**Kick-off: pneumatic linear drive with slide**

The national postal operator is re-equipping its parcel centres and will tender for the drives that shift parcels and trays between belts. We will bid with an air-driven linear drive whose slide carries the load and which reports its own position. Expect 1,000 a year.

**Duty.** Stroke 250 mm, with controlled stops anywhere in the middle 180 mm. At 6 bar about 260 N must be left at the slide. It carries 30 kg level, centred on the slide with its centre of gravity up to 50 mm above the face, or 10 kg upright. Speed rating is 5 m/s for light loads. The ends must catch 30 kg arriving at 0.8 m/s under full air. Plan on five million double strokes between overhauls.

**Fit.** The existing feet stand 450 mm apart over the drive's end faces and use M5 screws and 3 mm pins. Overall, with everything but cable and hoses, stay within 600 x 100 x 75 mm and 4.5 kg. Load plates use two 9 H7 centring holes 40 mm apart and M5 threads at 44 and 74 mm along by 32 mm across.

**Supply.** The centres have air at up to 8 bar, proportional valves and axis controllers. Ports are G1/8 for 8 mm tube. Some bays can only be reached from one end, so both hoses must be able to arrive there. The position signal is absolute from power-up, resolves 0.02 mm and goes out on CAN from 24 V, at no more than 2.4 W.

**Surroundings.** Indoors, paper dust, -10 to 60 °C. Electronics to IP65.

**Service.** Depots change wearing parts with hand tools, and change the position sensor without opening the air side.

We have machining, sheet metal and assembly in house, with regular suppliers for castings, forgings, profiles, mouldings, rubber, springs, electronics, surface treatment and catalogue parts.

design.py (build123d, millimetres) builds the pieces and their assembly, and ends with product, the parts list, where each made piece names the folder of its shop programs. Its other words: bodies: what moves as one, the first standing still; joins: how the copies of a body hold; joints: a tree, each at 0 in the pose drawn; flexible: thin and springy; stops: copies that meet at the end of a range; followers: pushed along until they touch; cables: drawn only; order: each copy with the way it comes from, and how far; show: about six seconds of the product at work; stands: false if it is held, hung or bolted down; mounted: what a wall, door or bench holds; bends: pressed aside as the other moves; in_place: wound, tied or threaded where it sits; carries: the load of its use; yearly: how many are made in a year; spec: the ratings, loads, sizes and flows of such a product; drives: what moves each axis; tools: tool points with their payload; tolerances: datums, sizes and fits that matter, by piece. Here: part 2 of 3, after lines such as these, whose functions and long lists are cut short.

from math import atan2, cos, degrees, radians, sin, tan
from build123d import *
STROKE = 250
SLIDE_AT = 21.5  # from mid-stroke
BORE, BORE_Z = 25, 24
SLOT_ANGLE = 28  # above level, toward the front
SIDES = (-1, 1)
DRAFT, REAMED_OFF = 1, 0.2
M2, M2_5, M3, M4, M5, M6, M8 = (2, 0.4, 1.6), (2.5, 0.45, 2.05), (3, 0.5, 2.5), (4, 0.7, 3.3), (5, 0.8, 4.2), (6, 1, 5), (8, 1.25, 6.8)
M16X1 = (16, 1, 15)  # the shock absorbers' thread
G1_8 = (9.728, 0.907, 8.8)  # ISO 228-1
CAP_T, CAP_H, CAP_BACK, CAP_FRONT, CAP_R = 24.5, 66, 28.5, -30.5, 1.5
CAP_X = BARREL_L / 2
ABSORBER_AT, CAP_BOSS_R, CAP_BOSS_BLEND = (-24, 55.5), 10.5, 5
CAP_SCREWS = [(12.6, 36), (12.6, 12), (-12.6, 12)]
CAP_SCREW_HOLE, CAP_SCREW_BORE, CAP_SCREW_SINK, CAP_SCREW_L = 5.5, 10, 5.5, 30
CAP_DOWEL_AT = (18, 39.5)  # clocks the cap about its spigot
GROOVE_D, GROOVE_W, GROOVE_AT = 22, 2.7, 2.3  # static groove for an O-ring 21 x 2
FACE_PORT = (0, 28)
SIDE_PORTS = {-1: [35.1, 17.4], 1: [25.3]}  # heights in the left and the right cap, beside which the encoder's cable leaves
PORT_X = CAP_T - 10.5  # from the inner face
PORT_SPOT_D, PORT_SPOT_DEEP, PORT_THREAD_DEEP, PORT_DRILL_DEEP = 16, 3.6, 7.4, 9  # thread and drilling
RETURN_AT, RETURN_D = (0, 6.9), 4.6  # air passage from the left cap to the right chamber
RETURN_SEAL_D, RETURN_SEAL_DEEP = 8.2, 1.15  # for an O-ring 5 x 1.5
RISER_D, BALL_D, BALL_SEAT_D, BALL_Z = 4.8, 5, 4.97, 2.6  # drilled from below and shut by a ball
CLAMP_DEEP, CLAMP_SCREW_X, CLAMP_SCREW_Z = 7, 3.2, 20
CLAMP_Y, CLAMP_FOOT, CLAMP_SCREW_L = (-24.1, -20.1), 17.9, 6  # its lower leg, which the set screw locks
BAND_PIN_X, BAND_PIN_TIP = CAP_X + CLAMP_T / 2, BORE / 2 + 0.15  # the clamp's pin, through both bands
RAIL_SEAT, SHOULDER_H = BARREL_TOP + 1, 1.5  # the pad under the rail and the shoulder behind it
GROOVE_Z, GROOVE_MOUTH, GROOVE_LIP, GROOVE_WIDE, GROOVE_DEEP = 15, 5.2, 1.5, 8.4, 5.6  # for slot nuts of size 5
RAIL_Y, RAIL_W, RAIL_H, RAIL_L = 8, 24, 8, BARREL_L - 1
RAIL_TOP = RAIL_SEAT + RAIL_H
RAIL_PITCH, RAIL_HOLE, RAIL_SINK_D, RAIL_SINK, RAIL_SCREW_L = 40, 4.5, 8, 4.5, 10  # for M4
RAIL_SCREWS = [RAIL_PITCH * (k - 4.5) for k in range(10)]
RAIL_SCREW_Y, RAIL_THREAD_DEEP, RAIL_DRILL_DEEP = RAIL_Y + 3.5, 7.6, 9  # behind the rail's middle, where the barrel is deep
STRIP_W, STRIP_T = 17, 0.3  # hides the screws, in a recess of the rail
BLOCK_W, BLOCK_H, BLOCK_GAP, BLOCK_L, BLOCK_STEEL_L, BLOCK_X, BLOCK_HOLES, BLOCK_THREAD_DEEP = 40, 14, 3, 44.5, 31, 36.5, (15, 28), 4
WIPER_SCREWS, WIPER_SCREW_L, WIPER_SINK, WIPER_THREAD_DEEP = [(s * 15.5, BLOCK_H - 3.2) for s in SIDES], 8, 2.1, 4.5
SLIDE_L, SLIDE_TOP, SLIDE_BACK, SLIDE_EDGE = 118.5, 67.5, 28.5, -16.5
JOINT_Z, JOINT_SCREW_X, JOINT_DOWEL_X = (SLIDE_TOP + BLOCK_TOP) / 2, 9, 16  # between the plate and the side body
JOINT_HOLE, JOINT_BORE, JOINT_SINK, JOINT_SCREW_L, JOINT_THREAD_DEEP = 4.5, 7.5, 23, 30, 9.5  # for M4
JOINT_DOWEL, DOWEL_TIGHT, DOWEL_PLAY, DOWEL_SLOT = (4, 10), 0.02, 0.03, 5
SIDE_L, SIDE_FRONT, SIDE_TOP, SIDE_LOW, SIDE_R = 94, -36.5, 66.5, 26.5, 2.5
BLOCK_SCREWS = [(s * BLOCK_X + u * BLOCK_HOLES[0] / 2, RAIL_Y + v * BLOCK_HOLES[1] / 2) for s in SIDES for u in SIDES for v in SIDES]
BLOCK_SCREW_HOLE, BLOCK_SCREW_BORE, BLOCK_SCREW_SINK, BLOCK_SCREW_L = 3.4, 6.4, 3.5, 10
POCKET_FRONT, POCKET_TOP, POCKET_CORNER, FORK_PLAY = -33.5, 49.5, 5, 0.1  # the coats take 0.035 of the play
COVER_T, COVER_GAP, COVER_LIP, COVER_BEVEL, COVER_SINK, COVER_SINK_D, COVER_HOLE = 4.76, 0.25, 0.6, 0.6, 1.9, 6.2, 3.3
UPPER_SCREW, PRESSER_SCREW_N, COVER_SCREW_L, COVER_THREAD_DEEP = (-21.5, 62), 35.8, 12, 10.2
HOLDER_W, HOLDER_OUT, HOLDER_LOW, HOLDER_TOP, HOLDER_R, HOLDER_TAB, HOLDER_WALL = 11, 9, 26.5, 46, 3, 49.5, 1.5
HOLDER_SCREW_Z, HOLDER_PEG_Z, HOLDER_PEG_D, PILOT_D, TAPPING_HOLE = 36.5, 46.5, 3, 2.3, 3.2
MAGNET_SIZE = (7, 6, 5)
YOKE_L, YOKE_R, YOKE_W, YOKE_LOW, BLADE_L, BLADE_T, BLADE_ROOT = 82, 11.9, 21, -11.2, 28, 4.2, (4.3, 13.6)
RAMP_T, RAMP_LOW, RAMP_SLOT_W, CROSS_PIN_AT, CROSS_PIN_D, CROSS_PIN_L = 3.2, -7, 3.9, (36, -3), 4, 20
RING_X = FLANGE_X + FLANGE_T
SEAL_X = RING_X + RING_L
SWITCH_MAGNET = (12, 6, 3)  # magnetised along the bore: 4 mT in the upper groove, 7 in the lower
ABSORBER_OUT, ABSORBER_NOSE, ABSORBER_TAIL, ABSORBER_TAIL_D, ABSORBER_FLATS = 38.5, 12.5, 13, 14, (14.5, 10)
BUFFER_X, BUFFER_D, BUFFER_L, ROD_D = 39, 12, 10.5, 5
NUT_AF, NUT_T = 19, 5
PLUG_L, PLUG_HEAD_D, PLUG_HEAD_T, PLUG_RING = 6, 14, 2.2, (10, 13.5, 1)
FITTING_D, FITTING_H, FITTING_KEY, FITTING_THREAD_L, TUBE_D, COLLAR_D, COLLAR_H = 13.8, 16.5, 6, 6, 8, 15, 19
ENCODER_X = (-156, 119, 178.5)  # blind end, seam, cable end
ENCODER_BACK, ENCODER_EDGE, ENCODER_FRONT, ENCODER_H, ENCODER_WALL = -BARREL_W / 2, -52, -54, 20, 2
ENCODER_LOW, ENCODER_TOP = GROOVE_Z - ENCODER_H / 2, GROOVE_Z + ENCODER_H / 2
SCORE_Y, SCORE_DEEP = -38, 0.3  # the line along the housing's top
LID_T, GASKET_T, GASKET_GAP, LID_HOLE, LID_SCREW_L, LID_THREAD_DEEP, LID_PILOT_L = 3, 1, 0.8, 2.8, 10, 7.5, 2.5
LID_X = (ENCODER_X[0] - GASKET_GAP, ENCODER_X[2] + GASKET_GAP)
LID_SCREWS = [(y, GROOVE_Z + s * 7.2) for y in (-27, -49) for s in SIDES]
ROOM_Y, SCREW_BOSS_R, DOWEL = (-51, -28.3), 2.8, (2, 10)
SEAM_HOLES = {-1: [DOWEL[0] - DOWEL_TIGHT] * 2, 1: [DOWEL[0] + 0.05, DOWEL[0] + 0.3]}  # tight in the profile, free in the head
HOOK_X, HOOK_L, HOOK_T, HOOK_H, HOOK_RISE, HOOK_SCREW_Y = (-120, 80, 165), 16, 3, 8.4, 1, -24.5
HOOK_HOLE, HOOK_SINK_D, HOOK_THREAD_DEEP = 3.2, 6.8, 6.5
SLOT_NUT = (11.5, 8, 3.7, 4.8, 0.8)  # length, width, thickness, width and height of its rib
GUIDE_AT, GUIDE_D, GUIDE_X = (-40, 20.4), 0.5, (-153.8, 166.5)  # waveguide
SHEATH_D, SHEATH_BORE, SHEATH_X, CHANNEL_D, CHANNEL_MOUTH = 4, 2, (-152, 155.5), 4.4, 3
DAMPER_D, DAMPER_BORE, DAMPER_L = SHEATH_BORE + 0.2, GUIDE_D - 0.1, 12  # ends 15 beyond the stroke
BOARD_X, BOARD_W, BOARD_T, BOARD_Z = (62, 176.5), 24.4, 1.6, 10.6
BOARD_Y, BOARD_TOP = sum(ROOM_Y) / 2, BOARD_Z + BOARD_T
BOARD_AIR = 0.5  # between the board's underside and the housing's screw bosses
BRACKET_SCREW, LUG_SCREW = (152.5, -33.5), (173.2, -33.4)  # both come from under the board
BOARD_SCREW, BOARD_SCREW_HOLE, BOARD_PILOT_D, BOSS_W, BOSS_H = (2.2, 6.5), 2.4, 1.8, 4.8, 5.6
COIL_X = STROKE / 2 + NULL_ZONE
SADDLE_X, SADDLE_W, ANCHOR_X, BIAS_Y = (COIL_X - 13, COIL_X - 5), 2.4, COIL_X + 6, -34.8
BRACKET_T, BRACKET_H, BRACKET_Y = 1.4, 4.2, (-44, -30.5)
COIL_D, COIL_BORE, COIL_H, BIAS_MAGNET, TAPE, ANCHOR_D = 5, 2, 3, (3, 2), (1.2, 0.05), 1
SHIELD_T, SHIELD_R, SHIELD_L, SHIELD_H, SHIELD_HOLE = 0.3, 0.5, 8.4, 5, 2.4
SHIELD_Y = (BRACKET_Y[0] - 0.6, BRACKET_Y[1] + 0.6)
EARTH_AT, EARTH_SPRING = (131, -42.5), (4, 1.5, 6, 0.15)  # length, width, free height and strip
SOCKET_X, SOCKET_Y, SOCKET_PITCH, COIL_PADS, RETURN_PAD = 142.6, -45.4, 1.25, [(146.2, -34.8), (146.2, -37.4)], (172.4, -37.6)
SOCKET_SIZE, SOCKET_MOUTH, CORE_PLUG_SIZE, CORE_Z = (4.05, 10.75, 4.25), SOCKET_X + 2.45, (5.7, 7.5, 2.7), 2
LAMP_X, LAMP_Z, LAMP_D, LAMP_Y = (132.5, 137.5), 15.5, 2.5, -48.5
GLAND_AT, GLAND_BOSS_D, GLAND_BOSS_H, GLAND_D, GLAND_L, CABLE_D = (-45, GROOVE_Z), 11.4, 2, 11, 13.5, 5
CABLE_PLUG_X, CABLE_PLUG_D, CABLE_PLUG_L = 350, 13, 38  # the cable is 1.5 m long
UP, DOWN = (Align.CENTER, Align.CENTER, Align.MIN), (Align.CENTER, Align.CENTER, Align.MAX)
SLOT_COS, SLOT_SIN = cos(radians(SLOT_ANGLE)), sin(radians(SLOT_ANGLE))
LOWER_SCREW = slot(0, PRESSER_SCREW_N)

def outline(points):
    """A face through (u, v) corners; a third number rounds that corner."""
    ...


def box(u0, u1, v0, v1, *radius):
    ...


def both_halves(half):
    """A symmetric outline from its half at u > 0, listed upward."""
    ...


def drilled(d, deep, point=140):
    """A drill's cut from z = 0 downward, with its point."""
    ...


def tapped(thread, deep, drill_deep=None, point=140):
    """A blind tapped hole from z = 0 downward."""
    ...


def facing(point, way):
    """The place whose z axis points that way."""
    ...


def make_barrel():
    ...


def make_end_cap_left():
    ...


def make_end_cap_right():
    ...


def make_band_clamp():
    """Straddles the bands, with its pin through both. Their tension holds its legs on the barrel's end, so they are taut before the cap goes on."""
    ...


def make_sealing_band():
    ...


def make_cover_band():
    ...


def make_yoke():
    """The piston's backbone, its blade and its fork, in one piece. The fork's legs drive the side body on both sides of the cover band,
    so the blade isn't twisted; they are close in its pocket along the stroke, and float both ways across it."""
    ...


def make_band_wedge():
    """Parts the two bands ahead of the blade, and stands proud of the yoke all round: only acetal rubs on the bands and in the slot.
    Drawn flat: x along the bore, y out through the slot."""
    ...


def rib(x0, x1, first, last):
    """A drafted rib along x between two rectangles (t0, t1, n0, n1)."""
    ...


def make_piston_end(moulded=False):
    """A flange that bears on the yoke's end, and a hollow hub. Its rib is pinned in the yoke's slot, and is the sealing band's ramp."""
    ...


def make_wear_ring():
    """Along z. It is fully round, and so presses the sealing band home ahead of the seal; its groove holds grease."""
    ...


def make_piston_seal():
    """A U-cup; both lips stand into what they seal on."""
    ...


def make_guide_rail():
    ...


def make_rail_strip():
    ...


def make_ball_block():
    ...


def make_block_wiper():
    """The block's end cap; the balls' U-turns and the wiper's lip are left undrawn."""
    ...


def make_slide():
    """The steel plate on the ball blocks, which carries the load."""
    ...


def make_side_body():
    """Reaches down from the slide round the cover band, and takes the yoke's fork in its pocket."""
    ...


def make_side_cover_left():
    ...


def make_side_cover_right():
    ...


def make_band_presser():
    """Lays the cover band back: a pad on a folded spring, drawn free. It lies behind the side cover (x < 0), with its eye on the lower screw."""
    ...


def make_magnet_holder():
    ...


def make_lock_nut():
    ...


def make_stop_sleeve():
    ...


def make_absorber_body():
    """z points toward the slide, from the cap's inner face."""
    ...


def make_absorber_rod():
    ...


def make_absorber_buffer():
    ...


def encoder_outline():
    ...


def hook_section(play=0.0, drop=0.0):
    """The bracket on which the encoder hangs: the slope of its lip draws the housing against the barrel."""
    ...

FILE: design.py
def encoder_room():
    """The housing's void between its screw bosses."""
    with BuildSketch() as room:
        add(box(*ROOM_Y, ENCODER_LOW + ENCODER_WALL, ENCODER_TOP - ENCODER_WALL))
        with Locations(*LID_SCREWS):
            Circle(SCREW_BOSS_R, mode=Mode.SUBTRACT)
    return room.faces().sort_by(SortBy.AREA)[-1]


def encoder_section():
    y, z = GUIDE_AT
    with BuildSketch() as section:
        add(encoder_outline())
        add(outline([(SCORE_Y, ENCODER_TOP - SCORE_DEEP), *[(SCORE_Y + s * 2 * SCORE_DEEP, ENCODER_TOP + SCORE_DEEP) for s in SIDES]]), mode=Mode.SUBTRACT)
        add(hook_section(0.3, HOOK_RISE + 0.4), mode=Mode.SUBTRACT)
        add(encoder_room(), mode=Mode.SUBTRACT)
        add(box(BOARD_Y - BOARD_W / 2 - 0.15, BOARD_Y + BOARD_W / 2 + 0.15, BOARD_Z, BOARD_TOP + 0.25), mode=Mode.SUBTRACT)
        add(box(*ROOM_Y, BOARD_Z - BOARD_AIR, BOARD_TOP), mode=Mode.SUBTRACT)  # only the board's bare edges touch the housing
        add(box(y - 3.5, y + 3.5, z - 2.6, ENCODER_TOP - 0.5, 1))  # channel for the waveguide's tube
        with Locations(GUIDE_AT):
            Circle(CHANNEL_D / 2, mode=Mode.SUBTRACT)
            Rectangle(CHANNEL_MOUTH, 4, align=(Align.CENTER, Align.MAX), mode=Mode.SUBTRACT)
    return section.face()


def encoder_housing(x0, x1, lid_side):
    """A length of the encoder's profile: threads for a cover at one end, dowel holes at the other."""
    lid, seam = (x0, x1) if lid_side < 0 else (x1, x0)
    with BuildPart() as housing:
        extrude(Plane.YZ.offset(x0) * encoder_section(), x1 - x0, dir=(1, 0, 0))
        with Locations(*[facing((lid, *at), (lid_side, 0, 0)) for at in LID_SCREWS]):
            add(tapped(M2_5, LID_THREAD_DEEP, point=118), mode=Mode.SUBTRACT)
        for at, d in zip(LID_SCREWS[1:3], SEAM_HOLES[lid_side]):
            with Locations(facing((seam, *at), (-lid_side, 0, 0))):
                add(drilled(d, DOWEL[1] / 2 + 1, 118), mode=Mode.SUBTRACT)
        with Locations(*[facing((x, HOOK_SCREW_Y, ENCODER_LOW), (0, 0, -1)) for x in HOOK_X if x0 < x < x1]):
            add(tapped(M3, HOOK_THREAD_DEEP, point=118), mode=Mode.SUBTRACT)
    return housing.part


def make_encoder_profile():
    return encoder_housing(*ENCODER_X[:2], -1)


def make_encoder_head():
    with BuildPart() as head:
        add(encoder_housing(*ENCODER_X[1:], 1))
        with Locations(*[facing((x, ENCODER_FRONT, LAMP_Z), (0, -1, 0)) for x in LAMP_X]):
            Cylinder(LAMP_D / 2 + 0.05, 4, align=DOWN, mode=Mode.SUBTRACT)
    return head.part


def make_encoder_hook():
    with BuildPart() as hook:
        extrude(Plane.YZ * hook_section(), HOOK_L / 2, both=True)
        with Locations(facing((0, ENCODER_BACK - HOOK_T, GROOVE_Z), (0, -1, 0))):
            CounterSinkHole(HOOK_HOLE / 2, HOOK_SINK_D / 2, counter_sink_angle=90)
    return hook.part


def encoder_lid(side):
    """The inner face lies on x = 0. A rib and a peg reach into the housing and locate it."""
    floor = ENCODER_LOW + ENCODER_WALL + 0.15
    with BuildPart() as lid:
        extrude(Plane.YZ * encoder_outline(), LID_T, dir=(side, 0, 0))
        chamfer(lid.faces().sort_by(Axis.X)[-1 if side > 0 else 0].edges(), 0.3)
        extrude(Plane.YZ * box(-45.9, -30.1, floor, floor + 1.5), LID_PILOT_L, dir=(-side, 0, 0))
        with Locations(facing((0, *GUIDE_AT), (-side, 0, 0))):
            Cylinder(CHANNEL_D / 2 - 0.15, LID_PILOT_L, align=UP)
        with Locations(*[facing((0, *at), (side, 0, 0)) for at in LID_SCREWS]):
            Cylinder(LID_HOLE / 2, LID_T, align=UP, mode=Mode.SUBTRACT)
    return lid.part


def make_blind_cover():
    return encoder_lid(-1)


def make_cable_cover(moulded=False):
    """The board is screwed under its lug, so that the whole sensor comes out with it."""
    x, y, lean = LUG_SCREW[0] - LID_X[1], LUG_SCREW[1], 0.15
    half, top = BOSS_W / 2, BOARD_TOP + BOSS_H
    with BuildPart() as lid:
        add(encoder_lid(1))
        add(rib(x - half - 0.4, 0, (y - half, y + half, BOARD_TOP, top), (y - half - lean, y + half + lean, BOARD_TOP, top + lean)))
        with Locations(facing((0, *GLAND_AT), (1, 0, 0))):
            Cylinder(GLAND_BOSS_D / 2, LID_T + GLAND_BOSS_H, align=UP)
            Cylinder((M8[2] - 0.8 if moulded else M8[0]) / 2, LID_T + GLAND_BOSS_H, align=UP, mode=Mode.SUBTRACT)
        if not moulded:
            with Locations((x, y, BOARD_TOP)):
                Cylinder(BOARD_PILOT_D / 2, BOSS_H + lean, align=UP, mode=Mode.SUBTRACT)
    return lid.part


def gasket_outline():
    with BuildSketch() as gasket:
        add(encoder_outline())
        add(encoder_room(), mode=Mode.SUBTRACT)
        with Locations(*LID_SCREWS):
            Circle(LID_HOLE / 2, mode=Mode.SUBTRACT)
    return gasket.face()


def make_encoder_gasket():
    with BuildPart() as gasket:
        extrude(gasket_outline(), GASKET_T)
    return gasket.part


BOARD_HOLES = [(BRACKET_SCREW, BOARD_SCREW_HOLE), (LUG_SCREW, BOARD_SCREW_HOLE), ((ANCHOR_X, GUIDE_AT[0]), ANCHOR_D + 0.2)]


def make_encoder_board():
    """Its origin is the middle of the board."""
    with BuildPart() as board:
        Box(BOARD_X[1] - BOARD_X[0], BOARD_W, BOARD_T, align=UP)
        for (x, y), d in BOARD_HOLES:
            with Locations((x - sum(BOARD_X) / 2, y - BOARD_Y)):
                Cylinder(d / 2, BOARD_T, align=UP, mode=Mode.SUBTRACT)
    return board.part


def make_pickup_bracket():
    """Lies on the board (z = 0), with the coil's well at its origin. The waveguide's tube is bonded in its saddle."""
    y0, (x0, x1) = GUIDE_AT[0], (x - COIL_X for x in SADDLE_X)
    anchor, bias, axis, (front, back) = ANCHOR_X - COIL_X, BIAS_Y - y0, GUIDE_AT[1] - BOARD_TOP, (y - y0 for y in BRACKET_Y)
    with BuildPart() as bracket:
        extrude(outline([(x0 + 2, -SADDLE_W / 2), (x1, -SADDLE_W / 2), (x1, front, 1.5), (anchor + 2.5, front, 1.5),
                         (anchor + 2.5, back, 1.5), (x0 + 2, back, 1.5)]), BRACKET_T)
        for x, y, d in ((0, 0, COIL_D + 2.4), (0, bias, BIAS_MAGNET[0] + 2.4), (anchor, 0, ANCHOR_D + 2.6)):
            with Locations((x, y)):
                Cylinder(d / 2, BRACKET_H, align=UP)
        extrude(box(x0, x1, -SADDLE_W / 2, SADDLE_W / 2), axis - SHEATH_D / 2 + 0.5, taper=DRAFT)
        with Locations(facing((x0, 0, axis), (1, 0, 0))):
            Cylinder(SHEATH_D / 2 + 0.15, x1 - x0, align=UP, mode=Mode.SUBTRACT)
        with Locations((BRACKET_SCREW[0] - COIL_X, BRACKET_SCREW[1] - y0)):
            Cone(BOSS_W / 2 + 0.1, BOSS_W / 2, BOSS_H, align=UP)
            Cylinder(BOARD_PILOT_D / 2, BOSS_H, align=UP, mode=Mode.SUBTRACT)
        for x, y, d, deep in ((0, 0, COIL_D + 0.1, COIL_H), (0, bias, BIAS_MAGNET[0] + 0.1, BIAS_MAGNET[1]), (anchor, 0, ANCHOR_D + 0.2, BRACKET_H)):
            with Locations((x, y, BRACKET_H)):
                Cylinder(d / 2, deep, align=DOWN, mode=Mode.SUBTRACT)
    return bracket.part


def make_pickup_shield():
    """A steel hood over coil and bias magnet, soldered to the board's ground (z = 0). It keeps the pulse's field and the position magnet's off them."""
    (y0, y1), under = (y - GUIDE_AT[0] for y in SHIELD_Y), SHIELD_H - SHIELD_T
    with BuildPart() as shield:
        extrude(Plane.YZ * outline([(y0, 0), (y0, SHIELD_H, SHIELD_R + SHIELD_T), (y1, SHIELD_H, SHIELD_R + SHIELD_T), (y1, 0), (y1 - SHIELD_T, 0),
                                    (y1 - SHIELD_T, under, SHIELD_R), (y0 + SHIELD_T, under, SHIELD_R), (y0 + SHIELD_T, 0)]), SHIELD_L / 2, both=True)
        Cylinder(SHIELD_HOLE / 2, SHIELD_H, align=UP, mode=Mode.SUBTRACT)
    return shield.part


def make_earth_spring():
    """Drawn free: it stands 0.4 into the bare lip of the waveguide's channel."""
    length, wide, high, strip = EARTH_SPRING
    with BuildPart() as spring:
        extrude(Plane.XZ * outline([(-length / 2, 0), (length / 2, 0), (length / 2, high, 1.5), (-length / 4, high, 0.8), (-length / 2, high - 1),
                                    (strip - length / 2, high - 1 - strip / 2), (strip / 2 - length / 4, high - strip, 0.8 - strip),
                                    (length / 2 - strip, high - strip, 1.5 - strip), (length / 2 - strip, strip), (-length / 2, strip)]), wide / 2, both=True)
    return spring.part


def tube(d, bore, length):
    with BuildPart() as piece:
        Cylinder(d / 2, length, align=UP)
        if bore:
            Cylinder(bore / 2, length, align=UP, mode=Mode.SUBTRACT)
    return piece.part


def make_waveguide_tube():
    return tube(SHEATH_D, SHEATH_BORE, SHEATH_X[1] - SHEATH_X[0])


def make_waveguide_damper():
    return tube(DAMPER_D, DAMPER_BORE, DAMPER_L)


TAPE_L = GUIDE_AT[1] + 0.6 - (BOARD_TOP + BRACKET_H - COIL_H + 0.3)


def make_pickup_tape():
    with BuildPart() as tape:
        Box(TAPE[0], TAPE_L, TAPE[1], align=(Align.CENTER, Align.MIN, Align.MIN))
    return tape.part


LAMP_L = LAMP_Y - ENCODER_FRONT


def make_light_pipe():
    """Flush with the housing at z = 0; its mitred end turns the light of the lamp below it."""
    with BuildPart() as pipe:
        Cylinder(LAMP_D / 2, LAMP_L + LAMP_D, align=UP)
        split(bisect_by=Plane(origin=(0, 0, LAMP_L), z_dir=(1, 0, -1)))
    return pipe.part


# ---------------------------------------------------------------- bought parts

def hexagon(across, deep, top):
    """A hexagon prism from top downward."""
    with BuildPart() as prism:
        with BuildSketch(Plane.XY.offset(top)):
            RegularPolygon(across / 2, 6, major_radius=False)
        extrude(amount=-deep)
    return prism.part


def screw(d, length, head, key=0, key_deep=0):
    """head: the outline of the head from the shank outward, as radius and height."""
    with BuildPart() as body:
        revolve(Plane.XZ * outline([(0, -length), (0.38 * d, -length), (d / 2, 0.12 * d - length), *head, (0, head[-1][1])]), Axis.Z)
        if key:
            add(hexagon(key, key_deep, head[-1][1]), mode=Mode.SUBTRACT)
    return body.part


def cap_screw(d, length):
    r, key = {2: (1.9, 1.5), 3: (2.75, 2.5), 4: (3.5, 3), 5: (4.25, 4)}[d]
    return screw(d, length, [(d / 2, 0), (r, 0), (r, 0.9 * d), (r - 0.08 * d, d)], key, 0.55 * d)


def button_screw(d, length):
    r, high, key = {2.5: (2.35, 1.5, 1.5), 3: (2.85, 1.65, 2)}[d]
    return screw(d, length, [(d / 2, 0), (r, 0), (r, 0.15 * high), (0.88 * r, 0.5 * high), (0.68 * r, 0.82 * high), (0.46 * r, high)],
                 key, 0.7 * high)


def set_screw(d, length):
    return screw(d, length, [(d / 2, 0)], d / 2, 1.9)


def make_hook_screw():
    return screw(3, 8, [(1.5, -1.86), (3.36, 0)], 2, 1.3)


def tapping_screw(d, length):
    r, high = 0.95 * d, 0.83 * d
    with BuildPart() as body:
        revolve(Plane.XZ * outline([(0, -length), (0.1 * d, -length), (d / 2, 0.8 * d - length), (d / 2, 0),
                                    (r, 0), (r, 0.48 * d), (0.63 * d, high), (0, high)]), Axis.Z)
        with Locations((0, 0, high)):
            Box(d, d / 4, 0.45 * d, align=DOWN, mode=Mode.SUBTRACT)
            Box(d / 4, d, 0.45 * d, align=DOWN, mode=Mode.SUBTRACT)
    return body.part


def o_ring(bore, cord):
    with BuildPart() as ring:
        Torus((bore + cord) / 2, cord / 2)
    return ring.part


def make_sealing_ball():
    with BuildPart() as ball:
        Sphere(BALL_D / 2)
    return ball.part


def make_port_plug():
    r = PLUG_HEAD_D / 2
    return screw(G1_8[0], PLUG_L, [(G1_8[0] / 2, 0), (r, 0), (r, PLUG_HEAD_T - 0.5), (r - 0.5, PLUG_HEAD_T)], 5, 4.5)


def make_air_fitting():
    """Round, and driven by the hexagon in its bore, so that it also seats in the side ports."""
    with BuildPart() as body:
        Cylinder(FITTING_D / 2, FITTING_H, align=UP)
        chamfer(body.faces().sort_by(Axis.Z)[-1].edges(), 0.6)
        Cylinder(G1_8[0] / 2, FITTING_THREAD_L, align=DOWN)
        add(hexagon(FITTING_KEY, FITTING_H + FITTING_THREAD_L, FITTING_H), mode=Mode.SUBTRACT)
        with Locations((0, 0, FITTING_H)):
            Cylinder(TUBE_D / 2 + 0.1, FITTING_H - 2, align=DOWN, mode=Mode.SUBTRACT)
            Cylinder(TUBE_D / 2 + 1, 5, align=DOWN, mode=Mode.SUBTRACT)
        with Locations((0, 0, FITTING_H - 3)):
            Cylinder(TUBE_D / 2 + 1.5, 2, align=DOWN, mode=Mode.SUBTRACT)
    return body.part


def make_release_ring():
    bore, sleeve, r = TUBE_D / 2 + 0.1, TUBE_D / 2 + 1, COLLAR_D / 2
    with BuildPart() as ring:
        revolve(Plane.XZ * outline([(bore, FITTING_H - 4), (sleeve - 0.1, FITTING_H - 4), (sleeve + 0.35, FITTING_H - 3), (sleeve, FITTING_H - 3),
                                    (sleeve, FITTING_H + 0.8), (r, FITTING_H + 0.8), (r, COLLAR_H, 0.6), (bore, COLLAR_H, 0.6)]), Axis.Z)
    return ring.part


def make_slot_nut():
    """Its shoulders lie on z = 0."""
    length, wide, thick, neck, high = SLOT_NUT
    with BuildPart() as nut:
        extrude(Plane.YZ * both_halves([(wide / 2, -thick, 0.6), (wide / 2, 0, 0.4), (neck / 2, 0), (neck / 2, high)]), length / 2, both=True)
        Hole(M3[0] / 2)
    return nut.part


def make_cable_gland():
    r = GLAND_D / 2
    with BuildPart() as gland:
        revolve(Plane.XZ * outline([(0, -5), (M8[0] / 2, -5), (M8[0] / 2, 6), (r, 6, 0.5), (r, GLAND_L, 2), (0, GLAND_L)]), Axis.Z)
        add(hexagon(10, 2.5, 2.5))
        Hole(CABLE_D / 2)
    return gland.part


def make_cable_plug():
    """M9, five pins, keyed; the cable enters at z = 0."""
    r, end = CABLE_PLUG_D / 2, CABLE_PLUG_L
    with BuildPart() as plug:
        revolve(Plane.XZ * outline([(0, 0), (3.5, 0), (4.5, 9), (r - 0.7, 11), (r - 0.7, end - 12), (r, end - 12), (r, end - 4),
                                    (4.5, end - 4), (4.5, end), (3.5, end), (3.5, end - 6), (0, end - 6)]), Axis.Z)
        with Locations((0, 0, end - 6)):
            with PolarLocations(2, 5):
                Cylinder(0.35, 5, align=UP)
            with Locations((-3.4, 0)):
                Box(1, 1, 6, align=UP)
    return plug.part


def make_board_socket():
    """JST GH, five poles, side entry. It stands on z = 0; its mouth lies on x = 0."""
    (deep, wide, high), (length, plug_wide, plug_high) = SOCKET_SIZE, CORE_PLUG_SIZE
    with BuildPart() as socket:
        extrude(box(-deep, 0, -wide / 2, wide / 2), high)
        extrude(Plane.YZ * box(-plug_wide / 2 - 0.05, plug_wide / 2 + 0.05, CORE_Z - plug_high / 2, CORE_Z + plug_high / 2 + 0.05),
                -length / 2, mode=Mode.SUBTRACT)
        extrude(Plane.XY.offset(CORE_Z) * box(-2.4, -1, -1.6, 1.6), high, mode=Mode.SUBTRACT)
    return socket.part


def make_board_plug():
    length, wide, high = CORE_PLUG_SIZE
    top = CORE_Z + high / 2
    with BuildPart() as plug:
        extrude(Plane.YZ * box(-wide / 2, wide / 2, top - high, top), length / 2, both=True)
        extrude(Plane.XZ * outline([(-2.3, top), (-1.05, top), (-1.05, top + 0.45)]), 1.5, both=True)
    return plug.part


def make_position_magnet():
    with BuildPart() as magnet:
        Box(MAGNET_SIZE[0], MAGNET_SIZE[2], MAGNET_SIZE[1], align=(Align.CENTER, Align.MIN, Align.MIN))
    return magnet.part


def make_switch_magnet():
    with BuildPart() as magnet:
        Box(*SWITCH_MAGNET, align=UP)
    return magnet.part


def pin(d, length):
    with BuildPart() as body:
        Cylinder(d / 2, length, align=UP)
        chamfer(body.edges().filter_by(GeomType.CIRCLE), 0.1 * d)
    return body.part


def make_cross_pin():
    wall, taper, slit = 0.8, 0.75, 0.48
    with BuildPart() as body:
        Cylinder(CROSS_PIN_D / 2, CROSS_PIN_L, align=DOWN)
        chamfer(body.edges().filter_by(GeomType.CIRCLE), taper, wall / 2)
        Cylinder(CROSS_PIN_D / 2 - wall, CROSS_PIN_L, align=DOWN, mode=Mode.SUBTRACT)
        with Locations((0, -CROSS_PIN_D / 2, 0)):
            Box(slit, CROSS_PIN_D, CROSS_PIN_L, align=DOWN, mode=Mode.SUBTRACT)
    return body.part


# ---------------------------------------------------------------- places

ON_SLIDE = Pos(SLIDE_AT, 0, 0)
IN_SLOT = Pos(0, 0, BORE_Z) * Rot(90 - SLOT_ANGLE, 0, 0)
PISTON = ON_SLIDE * IN_SLOT
ENDS = [Rot(0, 0, 180), Rot(0, 0, 0)]  # turn a piece of the right end into that of the left
ALONG_X = Location(Plane.YZ)
FRONT, BELOW = (0, -1, 0), (0, 0, -1)
ABSORBERS = [facing((s * CAP_X, *ABSORBER_AT), (-s, 0, 0)) for s in SIDES]
FITTINGS = [facing((s * (CAP_X + CAP_T), *FACE_PORT), (s, 0, 0)) for s in SIDES]
PORTS = [facing((s * (CAP_X + PORT_X), CAP_FRONT + PORT_SPOT_DEEP, z), FRONT) for s in SIDES for z in SIDE_PORTS[s]]
BLOCKS = [Pos(SLIDE_AT + s * BLOCK_X, RAIL_Y, RAIL_SEAT) for s in SIDES]
HOLDER = facing((SLIDE_AT, SIDE_FRONT, 0), FRONT)
BRACKET = Pos(COIL_X, GUIDE_AT[0], BOARD_TOP)
GLAND_X = LID_X[1] + LID_T + GLAND_BOSS_H
SOCKET = Pos(SOCKET_MOUTH, SOCKET_Y, BOARD_TOP)
ANCHOR_Z = (BOARD_Z - 1, GUIDE_AT[1] - GUIDE_D / 2)

if __name__ == "__main__":
    wedge, piston_end, wear_ring, piston_seal = make_band_wedge(), make_piston_end(), make_wear_ring(), make_piston_seal()
    ball_block, wiper, presser, joint_screw = make_ball_block(), make_block_wiper(), make_band_presser(), cap_screw(4, JOINT_SCREW_L)
    clamp, ball, plug, plug_ring = make_band_clamp(), make_sealing_ball(), make_port_plug(), tube(PLUG_RING[1], PLUG_RING[0], PLUG_RING[2])
    absorber, rod, buffer, lock_nut, sleeve = make_absorber_body(), make_absorber_rod(), make_absorber_buffer(), make_lock_nut(), make_stop_sleeve()
    fitting, release_ring, spigot_seal, return_seal = make_air_fitting(), make_release_ring(), o_ring(21, 2), o_ring(5, 1.5)
    hook, slot_nut, gasket, light_pipe = make_encoder_hook(), make_slot_nut(), make_encoder_gasket(), make_light_pipe()
    end_screw, rail_screw, block_screw = cap_screw(5, CAP_SCREW_L), cap_screw(4, RAIL_SCREW_L), cap_screw(3, BLOCK_SCREW_L)
    wiper_screw, cover_screw, lid_screw = cap_screw(2, WIPER_SCREW_L), button_screw(3, COVER_SCREW_L), button_screw(2.5, LID_SCREW_L)
    hook_screw, board_screw, clamp_screw, lock_screw = make_hook_screw(), tapping_screw(*BOARD_SCREW), set_screw(4, CLAMP_SCREW_L), set_screw(3, 5)
    cross_pin, dowel, joint_dowel = make_cross_pin(), pin(*DOWEL), pin(*JOINT_DOWEL)
    assembly = Compound(children=[
        Location() * make_barrel(),  # Barrel-1
        Pos(-CAP_X, 0, 0) * make_end_cap_left(),  # End cap left-1
        Pos(CAP_X, 0, 0) * make_end_cap_right(),  # End cap right-1
        *[facing((s * (CAP_X + CAP_T - CAP_SCREW_SINK), *at), (s, 0, 0)) * end_screw for s in SIDES for at in CAP_SCREWS],  # End cap screw
        *[Pos(s * CAP_X - JOINT_DOWEL[1] / 2, *CAP_DOWEL_AT) * ALONG_X * joint_dowel for s in SIDES],  # End cap dowel
        *[facing((s * (CAP_X - GROOVE_AT - GROOVE_W / 2), 0, BORE_Z), (s, 0, 0)) * spigot_seal for s in SIDES],  # Spigot O-ring
        *[facing((s * (CAP_X + RETURN_SEAL_DEEP / 2), *RETURN_AT), (s, 0, 0)) * return_seal for s in SIDES],  # Passage O-ring
        *[Pos(s * (CAP_X + PORT_X), RETURN_AT[0], BALL_Z) * ball for s in SIDES],  # Sealing ball
        *[at * plug_ring for at in PORTS],  # Plug sealing ring
        *[at * Pos(0, 0, PLUG_RING[2]) * plug for at in PORTS],  # Port plug
        *[at * fitting for at in FITTINGS],  # Air fitting
        *[at * release_ring for at in FITTINGS],  # Release ring
        IN_SLOT * make_sealing_band(),  # Sealing band-1
        IN_SLOT * make_cover_band(),  # Cover band-1
        *[Pos(s * BAND_PIN_X, 0, 0) * clamp for s in SIDES],  # Band clamp

        *[IN_SLOT * Pos(s * BAND_PIN_X, 0, BAND_PIN_TIP) * dowel for s in SIDES],  # Band pin
        *[facing((s * (CAP_X + CLAMP_SCREW_X), CLAMP_Y[0] - CLAMP_SCREW_L, CLAMP_SCREW_Z), FRONT) * clamp_screw for s in SIDES],  # Clamp screw, thread lock
        *[at * absorber for at in ABSORBERS],  # Shock absorber
        *[at * rod for at in ABSORBERS],  # Absorber rod
        *[at * buffer for at in ABSORBERS],  # Absorber buffer
        *[at * lock_nut for at in ABSORBERS],  # Lock nut
        *[at * Pos(0, 0, NUT_T) * sleeve for at in ABSORBERS],  # Stop sleeve
        Pos(0, RAIL_Y, RAIL_SEAT) * make_guide_rail(),  # Guide rail-1
        *[Pos(x, RAIL_SCREW_Y, RAIL_TOP - RAIL_SINK) * rail_screw for x in RAIL_SCREWS],  # Rail screw, thread lock
        Pos(0, RAIL_Y, RAIL_TOP - STRIP_T) * make_rail_strip(),  # Rail cover strip-1
        *[at * ball_block for at in BLOCKS],  # Ball block
        *[at * turn * Pos(BLOCK_STEEL_L / 2, 0, 0) * wiper for at in BLOCKS for turn in ENDS],  # Block wiper cap
        *[at * turn * facing((BLOCK_L / 2 - WIPER_SINK, *hole), (1, 0, 0)) * wiper_screw for at in BLOCKS for turn in ENDS for hole in WIPER_SCREWS],  # Wiper screw
        ON_SLIDE * make_slide(),  # Slide-1
        *[ON_SLIDE * Pos(*at, SLIDE_TOP - BLOCK_SCREW_SINK) * block_screw for at in BLOCK_SCREWS],  # Block screw, thread lock
        ON_SLIDE * make_side_body(),  # Side body-1
        *[ON_SLIDE * facing((s * JOINT_SCREW_X, SLIDE_BACK - JOINT_SINK, JOINT_Z), (0, 1, 0)) * joint_screw for s in SIDES],  # Side body screw
        *[ON_SLIDE * facing((s * JOINT_DOWEL_X, SLIDE_EDGE + JOINT_DOWEL[1] / 2, JOINT_Z), FRONT) * joint_dowel for s in SIDES],  # Side body dowel
        ON_SLIDE * Pos(-SIDE_L / 2, 0, 0) * make_side_cover_left(),  # Side cover left-1
        ON_SLIDE * Pos(SIDE_L / 2, 0, 0) * make_side_cover_right(),  # Side cover right-1
        *[ON_SLIDE * facing((s * (SIDE_L / 2 + COVER_T - COVER_SINK), *at), (s, 0, 0)) * cover_screw for s in SIDES for at in (UPPER_SCREW, LOWER_SCREW)],  # Side cover screw, thread lock
        *[PISTON * turn * Pos(SIDE_L / 2, 0, 0) * presser for turn in ENDS],  # Band presser
        HOLDER * make_magnet_holder(),  # Magnet holder-1
        HOLDER * Pos(0, HOLDER_LOW + HOLDER_WALL + 0.2, 0.2) * make_position_magnet(),  # Position magnet-1
        facing((SLIDE_AT, POCKET_FRONT, HOLDER_SCREW_Z), (0, 1, 0)) * tapping_screw(2.9, 9.5),  # Tapping screw-1
        PISTON * make_yoke(),  # Yoke-1
        PISTON * Pos(0, 0, YOKE_LOW) * make_switch_magnet(),  # Switch magnet-1
        *[PISTON * turn * Rot(90, 0, 0) * wedge for turn in ENDS],  # Band wedge
        *[PISTON * turn * piston_end for turn in ENDS],  # Piston end
        *[PISTON * facing((s * CROSS_PIN_AT[0], CROSS_PIN_L / 2, CROSS_PIN_AT[1]), (0, 1, 0)) * cross_pin for s in SIDES],  # Cross pin
        *[PISTON * turn * Pos(RING_X, 0, 0) * ALONG_X * wear_ring for turn in ENDS],  # Wear ring
        *[PISTON * turn * Pos(SEAL_X, 0, 0) * ALONG_X * piston_seal for turn in ENDS],  # Piston seal
        *[facing((x, ENCODER_BACK + GROOVE_LIP, GROOVE_Z), FRONT) * slot_nut for x in HOOK_X],  # Slot nut
        *[Pos(x, 0, 0) * hook for x in HOOK_X],  # Encoder hook
        *[facing((x, ENCODER_BACK - HOOK_T + 0.04, GROOVE_Z), FRONT) * hook_screw for x in HOOK_X],  # Hook screw, thread lock
        *[facing((x, HOOK_SCREW_Y, GROOVE_Z - HOOK_H / 2 - 5), BELOW) * lock_screw for x in HOOK_X],  # Encoder set screw, thread lock
        Location() * make_encoder_profile(),  # Encoder profile-1
        Location() * make_encoder_head(),  # Encoder head-1
        *[Pos(ENCODER_X[1] - DOWEL[1] / 2, *at) * ALONG_X * dowel for at in LID_SCREWS[1:3]],  # Encoder dowel
        *[Pos(x - s * GASKET_GAP / 2 - GASKET_T / 2, 0, 0) * ALONG_X * gasket for s, x in zip(SIDES, LID_X)],  # Encoder gasket
        Pos(LID_X[0], 0, 0) * make_blind_cover(),  # Blind cover-1
        Pos(LID_X[1], 0, 0) * make_cable_cover(),  # Cable cover-1
        *[facing((x + s * LID_T, *at), (s, 0, 0)) * lid_screw for s, x in zip(SIDES, LID_X) for at in LID_SCREWS],  # Encoder cover screw, thread lock
        Pos(GLAND_X, *GLAND_AT) * ALONG_X * make_cable_gland(),  # Cable gland-1
        Pos(CABLE_PLUG_X, GLAND_AT[0], CABLE_PLUG_D / 2) * ALONG_X * make_cable_plug(),  # Cable plug-1
        Pos(sum(BOARD_X) / 2, BOARD_Y, BOARD_Z) * make_encoder_board(),  # Encoder board-1
        SOCKET * make_board_socket(),  # Board socket-1
        SOCKET * make_board_plug(),  # Board plug-1
        BRACKET * make_pickup_bracket(),  # Pickup bracket-1
        *[facing((*at, BOARD_Z), BELOW) * board_screw for at in (BRACKET_SCREW, LUG_SCREW)],  # Board screw
        BRACKET * Pos(0, 0, BRACKET_H - COIL_H) * tube(COIL_D, COIL_BORE, COIL_H),  # Pickup coil-1
        Pos(COIL_X, BIAS_Y, BOARD_TOP + BRACKET_H - BIAS_MAGNET[1]) * tube(BIAS_MAGNET[0], 0, BIAS_MAGNET[1]),  # Bias magnet-1
        BRACKET * make_pickup_shield(),  # Pickup shield-1
        Pos(*EARTH_AT, BOARD_TOP) * make_earth_spring(),  # Earth spring-1
        Pos(ANCHOR_X, GUIDE_AT[0], ANCHOR_Z[0]) * tube(ANCHOR_D, 0, ANCHOR_Z[1] - ANCHOR_Z[0]),  # Anchor pin-1
        Pos(GUIDE_X[0], *GUIDE_AT) * ALONG_X * tube(GUIDE_D, 0, GUIDE_X[1] - GUIDE_X[0]),  # Waveguide-1
        Pos(SHEATH_X[0], *GUIDE_AT) * ALONG_X * make_waveguide_tube(),  # Waveguide tube-1
        Pos(SHEATH_X[0], *GUIDE_AT) * ALONG_X * make_waveguide_damper(),  # Waveguide damper-1
        facing((COIL_X, GUIDE_AT[0] - GUIDE_D / 2, GUIDE_AT[1] + 0.6 - TAPE_L), FRONT) * make_pickup_tape(),  # Pickup tape-1
        *[Location(Plane(origin=(x, ENCODER_FRONT, LAMP_Z), x_dir=BELOW, z_dir=(0, 1, 0))) * light_pipe for x in LAMP_X],  # Light pipe
    ])


# ---------------------------------------------------------------- product

def made(folder, material, finish, **more):
    return {"folder": folder, "material": material, "finish": finish, **more}


def bought(name, material, finish, grams, *threads):
    return {"bought": name, "material": material, "finish": finish, "grams": grams, **({"threads": list(threads)} if threads else {})}


def thread(male, size, start, end):
    return {"male": male, "d": size[0], "pitch": size[1], "from": list(start), "to": list(end)}


def copies(name, *numbers):
    """Copies 1 to n for one number, else those from the first to the second."""
    first, last = numbers if len(numbers) == 2 else (1, numbers[0])
    return [f"{name}-{k}" for k in range(first, last + 1)]


def cable(d, finish, *way):
    return {"d": d, "finish": finish, "through": [["barrel", list(at), list(along)] for at, along in way]}


def put(names, way=None, travel=0):
    return {"put": [names] if isinstance(names, str) else names, **({"from": list(way), "travel": travel} if way else {})}


EXTRUDED, WROUGHT, ANODISED, BLACK = "aluminium 6063-T6", "aluminium 6061-T6", "anodised aluminium", "#26272a plastic"
GUIDE = "profile rail and two carriages, wide miniature 12, 400 long, holes to order, 3.9 kN each"
ABSORBER = "hydraulic shock absorber M16 x 1, stroke 16, 20 J a stroke, self-adjusting, spring return"
FITTING = "push-in fitting G1/8 for 8 mm tube, round, hexagon socket 6, 10 bar, with sealing ring"
X, LEFT, Z = (1, 0, 0), (-1, 0, 0), (0, 0, 1)
SLOT_OUT, SLOT_IN, SLOT_ACROSS = (0, -SLOT_COS, SLOT_SIN), (0, SLOT_COS, -SLOT_SIN), (0, SLOT_SIN, SLOT_COS)
CAPS, SIDE_COVERS, LIDS = ["End cap left-1", "End cap right-1"], ["Side cover left-1", "Side cover right-1"], ["Blind cover-1", "Cable cover-1"]
WAYS = list(enumerate((LEFT, X), 1))
TRAVEL = [-STROKE / 2 - SLIDE_AT, STROKE / 2 - SLIDE_AT]
BUFFER_STROKE = BUFFER_X - BUFFER_L - ABSORBER_NOSE
BLOCK_THREADS = [thread(False, M3, (*at, BLOCK_H), (*at, BLOCK_H - BLOCK_THREAD_DEEP))
                 for at in [(u * BLOCK_HOLES[0] / 2, v * BLOCK_HOLES[1] / 2) for u in SIDES for v in SIDES]]
BLOCK_THREADS += [thread(False, M2, (s * BLOCK_STEEL_L / 2, *at), (s * (BLOCK_STEEL_L / 2 - WIPER_THREAD_DEEP), *at))
                  for s in SIDES for at in WIPER_SCREWS]
# 24 V, 0 V, CAN high and low and the screen's drain wire, by their place in the socket
CORES = {-2: "brown plastic", -1: "blue plastic", 0: "white plastic", 1: "black plastic", 2: "tin"}
LEAD_Z, CORES_Y, RETURN_Y = BOARD_TOP + BRACKET_H + 0.2, -48, -35.8

product = {
    "name": "Servo-pneumatic rodless linear drive 25 x 250 with ball guide and displacement encoder",
    "yearly": 1000,
    "pieces": {
        "Barrel": made("barrel", EXTRUDED, ANODISED),
        "End cap left": made("end_cap_left", WROUGHT, ANODISED),
        "End cap right": made("end_cap_right", WROUGHT, ANODISED),
        # The bands are straight and elastic: their bow travels with the piston, and is no lasting set
        "Sealing band": made("sealing_band", "TPU", "#2f6fb0 plastic", set=True),  # 95 Shore A
        "Cover band": made("cover_band", "TPU", "#2b2b2d plastic", set=True),  # 92 Shore A
        "Band clamp": made("band_clamp", "stainless steel 304", "stainless steel"),
        "Stop sleeve": made("stop_sleeve", "stainless steel 303", "stainless steel"),
        "Rail cover strip": made("rail_cover_strip", "stainless spring steel 301", "stainless steel"),
        "Slide": made("slide", "stainless steel 303", "stainless steel"),
        "Side body": made("side_body", EXTRUDED, ANODISED),
        "Side cover left": made("side_cover_left", "steel C45", "blackened steel"),
        "Side cover right": made("side_cover_right", "steel C45", "blackened steel"),
        "Band presser": made("band_presser", "acetal (POM)", "white plastic"),
        "Magnet holder": made("magnet_holder", "PA6-GF30", BLACK),
        "Yoke": made("yoke", WROUGHT, ANODISED),
        "Band wedge": made("band_wedge", "acetal (POM)", "white plastic"),
        "Piston end": made("piston_end", "acetal (POM)", "#e6e0c8 plastic"),
        "Wear ring": made("wear_ring", "acetal (POM)", "#55575a plastic"),
        "Encoder hook": made("encoder_hook", EXTRUDED, "aluminium"),
        "Encoder profile": made("encoder_profile", EXTRUDED, ANODISED),
        "Encoder head": made("encoder_head", EXTRUDED, ANODISED),
        "Encoder gasket": made("encoder_gasket", "rubber NBR", "black rubber"),
        "Blind cover": made("blind_cover", "PA6-GF30", BLACK),
        "Cable cover": made("cable_cover", "PA6-GF30", BLACK),
        "Encoder board": made("encoder_board", "FR4", "green"),
        "Pickup bracket": made("pickup_bracket", "PBT-GF30", "#d8d2bc plastic"),
        "Waveguide tube": made("waveguide_tube", "phenolic laminate", "#c9b458 plastic"),
        "Waveguide damper": made("waveguide_damper", "silicone", "#b07ac8 plastic"),
        "Pickup shield": made("pickup_shield", "steel DC01", "tin"),
        "Light pipe": made("light_pipe", "acrylic", "#303236 plastic"),
        "Guide rail": bought(GUIDE, "bearing steel", "ground steel", 555),
        "Ball block": bought(GUIDE, "bearing steel", "ground steel", 66, *BLOCK_THREADS),
        "Block wiper cap": bought(GUIDE, "acetal (POM)", BLACK, 3),
        "Wiper screw": bought(GUIDE, "steel", "blackened steel", 0.3, thread(True, M2, (0, 0, 0), (0, 0, -WIPER_SCREW_L))),
        "Shock absorber": bought(ABSORBER, "steel", "zinc steel", 85,
                                 thread(True, M16X1, (0, 0, ABSORBER_NOSE), (0, 0, -CAP_T - ABSORBER_OUT + ABSORBER_TAIL))),
        "Absorber rod": bought(ABSORBER, "steel", "chrome", 6),
        "Absorber buffer": bought(ABSORBER, "acetal (POM)", "#e4e4e0 plastic", 1.5),
        "Lock nut": bought("thin nut M16 x 1, 19 across flats, 5 thick, for shock absorbers", "steel", "zinc steel",
                           4.5, thread(False, M16X1, (0, 0, 0), (0, 0, NUT_T))),
        "Piston seal": bought("pneumatic piston seal 25 x 17 x 5.5, polyurethane u-cup, 16 bar", "TPU", "#c8402c plastic", 1.2),
        "Air fitting": bought(FITTING, "brass", "nickel", 14, thread(True, G1_8, (0, 0, 0), (0, 0, -FITTING_THREAD_L))),
        "Release ring": bought(FITTING, "acetal (POM)", "#0f5f8f plastic", 0.5),
        "Port plug": bought("blanking plug G1/8, low head, hexagon socket 5", "steel", "zinc steel",
                            5, thread(True, G1_8, (0, 0, 0), (0, 0, -PLUG_L))),
        "Plug sealing ring": bought("flat sealing ring DIN 7603 10 x 13.5 x 1, aluminium, for G1/8", "aluminium", "aluminium", 0.2),
        "Spigot O-ring": {"bought": "ORING 21x2", "material": "rubber NBR"},
        "Passage O-ring": {"bought": "ORING 5x1.5", "material": "rubber NBR"},
        "Sealing ball": {"bought": "BALL 5"},
        "End cap screw": {"bought": f"ISO4762 M5x{CAP_SCREW_L}", "finish": "zinc steel"},
        "Side body screw": {"bought": f"ISO4762 M4x{JOINT_SCREW_L}", "finish": "zinc steel"},
        "Side body dowel": {"bought": "ISO2338 4x10"},
        "End cap dowel": {"bought": "ISO2338 4x10"},
        "Band pin": {"bought": "ISO2338 2x10"},
        "Rail screw, thread lock": {"bought": f"ISO4762 M4x{RAIL_SCREW_L}"},
        "Block screw, thread lock": {"bought": f"ISO4762 M3x{BLOCK_SCREW_L}", "finish": "zinc steel"},
        "Side cover screw, thread lock": {"bought": f"ISO7380 M3x{COVER_SCREW_L}", "finish": "blackened steel"},
        "Encoder cover screw, thread lock": {"bought": f"ISO7380 M2.5x{LID_SCREW_L}", "finish": "zinc steel"},
        "Hook screw, thread lock": {"bought": "ISO10642 M3x8"},
        "Clamp screw, thread lock": {"bought": f"ISO4026 M4x{CLAMP_SCREW_L}", "finish": "blackened steel"},
        "Encoder set screw, thread lock": {"bought": "ISO4026 M3x5"},
        "Tapping screw": {"bought": "TAPPING 2.9x9.5"},
        "Board screw": {"bought": "TAPPING 2.2x6.5"},
        "Encoder dowel": {"bought": "ISO2338 2x10"},
        "Cross pin": bought("slotted spring pin ISO 8752 4 x 20, heavy duty, 11.24 kN", "spring steel",
                            "oiled spring steel", 1.2) | {"flexible": True},
        "Slot nut": bought("slot nut M3 for groove 5, 11.5 x 8", "steel", "zinc steel", 2.6,
                           thread(False, M3, (0, 0, SLOT_NUT[4]), (0, 0, -SLOT_NUT[2]))),
        "Switch magnet": bought("neodymium block magnet 12 x 6 x 3, magnetised along its length", "neodymium", "nickel", 1.6),
        "Bias magnet": {"bought": "MAGNET 3x2"},
        "Position magnet": bought("neodymium block magnet 7 x 6 x 5", "neodymium", "nickel", 1.6),
        "Waveguide": bought("magnetostrictive nickel-iron wire 0.5", "nickel-iron", "nickel", 0.5),
        "Pickup tape": bought("magnetostrictive tape 1.2 x 0.05, annealed pure nickel, cut to length", "nickel", "nickel", 0.004),
        "Earth spring": bought("spring contact finger for boards, 6 high, gold-plated", "phosphor bronze", "gold", 0.03) | {"flexible": True},
        "Anchor pin": bought("solder pin 1 mm, tinned brass", "brass", "tin", 0.07),
        "Pickup coil": bought("air-core pickup coil 5 x 3, 1 mH", "copper", "copper", 0.3),
        "Board socket": bought("connector JST GH SM05B-GHS-TB, 5 poles, 50 V, 1 A", "PA6", "#e8e2cc plastic", 0.2),
        "Board plug": bought("crimp plug JST GH GHR-05V-S, 5 poles, keyed, 50 V, 1 A", "PA6", "white plastic", 0.12),
        "Cable gland": bought("cable gland M8 x 1.25, cable 3.5 to 5 mm, nylon, IP68, with sealing ring", "PA6", "black plastic",
                              2, thread(True, M8, (0, 0, 0), (0, 0, -5))),
        "Cable plug": bought("circular cable plug M9, 5 pins, screened, overmoulded metal shell, 60 V, 3 A", "PA6", "black plastic", 12),
    },
    "bodies": {
        "barrel": [],
        # The piston floats a few tenths across the stroke against the slide
        "slide": ["Slide-1", "Side body-1", "Yoke-1", "Switch magnet-1", "Magnet holder-1",
                  "Position magnet-1", "Tapping screw-1", *SIDE_COVERS, *copies("Block screw, thread lock", 8),
                  *copies("Block wiper cap", 4), *copies("Wiper screw", 8), *copies("Side cover screw, thread lock", 4),
                  *[c for name in ("Ball block", "Side body screw", "Side body dowel", "Band presser", "Band wedge",
                                   "Piston end", "Cross pin", "Wear ring", "Piston seal") for c in copies(name, 2)]],
        "left plunger": ["Absorber rod-1", "Absorber buffer-1"],
        "right plunger": ["Absorber rod-2", "Absorber buffer-2"],
    },
    "joins": [
        ["Rail cover strip-1", "Guide rail-1", "glue"],
        *[[f"Sealing ball-{k}", CAPS[k - 1], "press"] for k in (1, 2)],
        *[[f"End cap dowel-{k}", "Barrel-1", "press"] for k in (1, 2)],
        *[[f"Band pin-{k}", f"Band clamp-{k}", "press"] for k in (1, 2)],
        *[[f"Side body dowel-{k}", "Slide-1", "press"] for k in (1, 2)],
        *[[f"Cross pin-{k}", "Yoke-1", "press"] for k in (1, 2)],
        *[[f"Release ring-{k}", f"Air fitting-{k}", "snap"] for k in (1, 2)],
        ["Switch magnet-1", "Yoke-1", "glue"],
        ["Position magnet-1", "Magnet holder-1", "glue"],
        *[[f"Encoder dowel-{k}", "Encoder profile-1", "press"] for k in (1, 2)],
        ["Encoder head-1", "Encoder profile-1", "glue"],  # conductive, on bare ends: it seals the seam and earths the profile
        *[[f"Light pipe-{k}", "Encoder head-1", "glue"] for k in (1, 2)],
        ["Board socket-1", "Encoder board-1", "solder"],
        ["Board plug-1", "Board socket-1", "snap"],
        ["Pickup coil-1", "Pickup bracket-1", "glue"],
        ["Bias magnet-1", "Pickup bracket-1", "glue"],
        *[[c, "Encoder board-1", "solder"] for c in ("Anchor pin-1", "Pickup shield-1", "Earth spring-1")],
        ["Waveguide-1", "Anchor pin-1", "solder"],
        ["Pickup tape-1", "Waveguide-1", "weld"],
        ["Waveguide damper-1", "Waveguide-1", "press"],
        ["Waveguide damper-1", "Waveguide tube-1", "press"],
        ["Waveguide tube-1", "Pickup bracket-1", "glue"],
    ],
    "joints": [
        {"name": "stroke", "type": "slide", "on": "barrel", "moves": "slide", "at": [SLIDE_AT, RAIL_Y, RAIL_TOP], "axis": X, "range": TRAVEL},
        {"name": "left absorber", "type": "slide", "on": "barrel", "moves": "left plunger",
         "at": [-CAP_X, *ABSORBER_AT], "axis": LEFT, "range": [0, BUFFER_STROKE]},
        {"name": "right absorber", "type": "slide", "on": "barrel", "moves": "right plunger",
         "at": [CAP_X, *ABSORBER_AT], "axis": X, "range": [0, BUFFER_STROKE]},
    ],
    "stops": [{"joint": "stroke", "at": at, "between": [cover, f"Stop sleeve-{k}"]} for k, (at, cover) in enumerate(zip(TRAVEL, SIDE_COVERS), 1)],
    "followers": [{"joint": joint, "between": [f"Absorber buffer-{k}", SIDE_COVERS[k - 1]], "toward": -1}
                  for k, joint in enumerate(("left absorber", "right absorber"), 1)],
    "bends": [
        *[["Sealing band-1", c] for c in ("Yoke-1", *copies("Band wedge", 2), *copies("Piston end", 2),
                                          *copies("Wear ring", 2), *copies("Piston seal", 2))],
        *[["Cover band-1", c] for c in ("Yoke-1", "Side body-1", *SIDE_COVERS, *copies("Band wedge", 2), *copies("Band presser", 2))],
    ],
    # 4.91 cm2 at 6 and at 8 bar. Bore, slot, bands, rings and fork are greased for life with a lithium grease for pneumatics, NLGI 2
    "drives": [{"joint": "stroke", "by": ["Barrel-1", "Piston end-1"], "rated": 295, "peak": 393, "speed": 5000}],
    "tools": [{"on": "Slide-1", "at": [SLIDE_AT, RAIL_Y, SLIDE_TOP], "payload_kg": 30}],  # lying level; 10 kg upright
    # Air, 2 to 8 bar from the machine's 5/3 proportional valve, which also stops the drive: one push-in fitting to each chamber.
    # The left cap's two side ports, here plugged, can feed both chambers, the right one through the passage in the barrel's wall.
    # 24 V, 100 mA at most, and CAN come from the axis controller: M9 plug, grey screened cable, four cores, socket J1 on the encoder's board.
    # The screen lies on the plug's shell; its drain wire goes by J1 and the earth spring to the housing, and by 4.7 nF and 1 M to 0 V.
    # 3.3 V, 600 mA at most, come from the board's converter U1, for controller, timer, amplifier, lamps and pulse stage.
    # The waveguide takes 1.5 A for 2 us from Q1, in by the anchor pin and back by the return wire; the pickup coil's two leads go to the amplifier U6.
    "cables": [
        cable(CABLE_D, "#8c8e90 plastic", ((LID_X[1], *GLAND_AT), X), ((CABLE_PLUG_X - 45, *GLAND_AT), X),
              ((CABLE_PLUG_X, GLAND_AT[0], CABLE_PLUG_D / 2), X)),
        *[cable(0.9, colour, ((SOCKET_MOUTH + CORE_PLUG_SIZE[0] / 2, SOCKET_Y + k * SOCKET_PITCH, BOARD_TOP + CORE_Z), X),
                *[((x, CORES_Y + 0.95 * k, GLAND_AT[1]), X) for x in (COIL_X - 3, COIL_X + 8)],
                ((LID_X[1], GLAND_AT[0] + 0.9 * k, GLAND_AT[1]), X)) for k, colour in CORES.items()],
        *[cable(0.2, "copper", ((COIL_X - 1, GUIDE_AT[0] + 2.1 - 0.4 * k, LEAD_Z - 0.1), LEFT), ((BRACKET_SCREW[0], GUIDE_AT[0] + 2.9 - 0.4 * k, LEAD_Z), LEFT),
                ((*at, BOARD_TOP), BELOW)) for k, at in enumerate(COIL_PADS)],
        cable(0.5, "red plastic", ((GUIDE_X[0] + 0.5, *GUIDE_AT), BELOW), ((GUIDE_X[0] + 5, GUIDE_AT[0] + 2, GROOVE_Z), X),
              ((GUIDE_X[0] + 40, RETURN_Y, GUIDE_AT[1]), X), ((ANCHOR_X, RETURN_Y, GUIDE_AT[1]), X),
              ((*RETURN_PAD, BOARD_TOP + 3), BELOW), ((*RETURN_PAD, BOARD_TOP), BELOW)),
    ],
    "order": [
        put("Barrel-1"),
        put("Guide rail-1", Z, 20),
        put(copies("Rail screw, thread lock", 10), Z, 20),
        put("Rail cover strip-1", Z, 10),
        *[put([f"Ball block-{k}", *copies("Block wiper cap", 2 * k - 1, 2 * k), *copies("Wiper screw", 4 * k - 3, 4 * k)], way, 230) for k, way in WAYS],
        {"group": "piston", "steps": [
            put("Yoke-1"),
            put("Switch magnet-1", SLOT_IN, 10),
            *[put(f"Band wedge-{k}", [-side * v for v in SLOT_ACROSS], 20) for k, side in enumerate(SIDES, 1)],
            *[put(f"Piston end-{k}", way, 50) for k, way in WAYS],
            put(copies("Cross pin", 2), SLOT_ACROSS, 30),
            *[put(f"Wear ring-{k}", way, 25) for k, way in WAYS],
            *[put(f"Piston seal-{k}", way, 15) for k, way in WAYS],
            {"put": ["Sealing band-1"], "in_place": "threaded"}]},  # on the bench: ramp and wedge lead it into the yoke's window
        put("@piston", X, 420),
        {"put": ["Cover band-1"], "in_place": "threaded"},  # laid into the open fork and pressed into the slot
        {"group": "slide", "steps": [
            put("Slide-1"),
            put(copies("Side body dowel", 2), FRONT, 10),
            put("Side body-1", FRONT, 10),
            put(copies("Side body screw", 2), (0, 1, 0), 60),
            {"group": "holder", "steps": [put("Magnet holder-1"), put("Position magnet-1", (0, 1, 0), 12)]},
            put("@holder", FRONT, 10),
            put("Tapping screw-1", (0, 1, 0), 80)]},
        put("@slide", SLOT_OUT, 70),  # over the fork, until its ledge lies against the blocks
        put(copies("Block screw, thread lock", 8), Z, 20),
        *[step for k, way in WAYS for step in (put(f"Band presser-{k}", way, 20), put(SIDE_COVERS[k - 1], way, 20),
                                               put(copies("Side cover screw, thread lock", 2 * k - 1, 2 * k), way, 20))],
        put("Slot nut-1", LEFT, 100),
        put("Slot nut-2", X, 140),
        put("Slot nut-3", X, 60),
        *[step for k, way in WAYS for step in (
            put(f"End cap dowel-{k}", way, 12),
            {"group": f"clamp {k}", "steps": [put(f"Band clamp-{k}"), put(f"Band pin-{k}", SLOT_OUT, 15)]},
            put(f"@clamp {k}", SLOT_OUT, 20),  # at the second end the bands are drawn out 3 until their holes take the pin
            {"group": f"cap {k}", "steps": [put(CAPS[k - 1]), put(f"Sealing ball-{k}", BELOW, 10), put(f"Spigot O-ring-{k}", (-way[0], 0, 0), 12),
                                            put(f"Passage O-ring-{k}", (-way[0], 0, 0), 15)]},
            put(f"@cap {k}", way, 25),
            put(copies("End cap screw", 3 * k - 2, 3 * k), way, 40),
            put(f"Clamp screw, thread lock-{k}", FRONT, 15),
            put([f"Air fitting-{k}", f"Release ring-{k}"], way, 15),
            put([f"Shock absorber-{k}", f"Absorber rod-{k}", f"Absorber buffer-{k}"], way, 70),
            put(f"Lock nut-{k}", (-way[0], 0, 0), 45),
            put(f"Stop sleeve-{k}", (-way[0], 0, 0), 40))],
        put(copies("Plug sealing ring", 3), FRONT, 10),
        put(copies("Port plug", 3), FRONT, 15),
        put(copies("Encoder hook", 3), FRONT, 10),
        put(copies("Hook screw, thread lock", 3), FRONT, 15),
        {"group": "encoder", "steps": [
            put("Encoder profile-1"),
            put(copies("Encoder dowel", 2), X, 10),
            put("Encoder head-1", X, 15),
            put(copies("Light pipe", 2), FRONT, 12),
            {"group": "sensor", "steps": [
                put("Encoder board-1"),
                put(["Board socket-1", "Earth spring-1", "Pickup bracket-1"], Z, 15),
                put("Board screw-1", BELOW, 12),
                put(["Pickup coil-1", "Bias magnet-1", "Anchor pin-1"], Z, 15),
                put("Pickup shield-1", Z, 10),
                {"group": "waveguide", "steps": [put("Waveguide-1"), put("Pickup tape-1", FRONT, 5), put("Waveguide tube-1", LEFT, 320),
                                                 put("Waveguide damper-1", LEFT, 25)]},
                put("@waveguide", Z, 15),
                put("Board plug-1", X, 3),
                {"group": "cable end", "steps": [put(LIDS[1]), put("Cable gland-1", X, 12), put("Encoder gasket-2", LEFT, 15)]},
                put("@cable end", X, 15),
                put("Board screw-2", BELOW, 12)]},
            put("@sensor", X, 345),
            put("Encoder gasket-1", LEFT, 10),
            put(LIDS[0], LEFT, 10),
            *[put(copies("Encoder cover screw, thread lock", 4 * k - 3, 4 * k), way, 15) for k, way in WAYS]]},
        {"put": ["@encoder"], "path": [[0, 0, HOOK_RISE], [0, -40, 0]]},
        put(copies("Encoder set screw, thread lock", 3), BELOW, 12),
        put("Cable plug-1", X, 20),  # comes moulded on the cable, which goes through the gland before its cores get their plug
    ],
    "show": [
        {"move": {"stroke": TRAVEL[1]}, "seconds": 1},
        {"move": {"stroke": TRAVEL[0]}, "seconds": 1.8},
        {"move": {"stroke": -60}, "seconds": 0.8},
        {"move": {"stroke": 60}, "seconds": 1.2},
        {"move": {"stroke": 0}, "seconds": 1},
    ],
    "carries": [{"on": ["Slide-1"], "newtons": 300}],
    "stands": False,
    "mounted": CAPS,
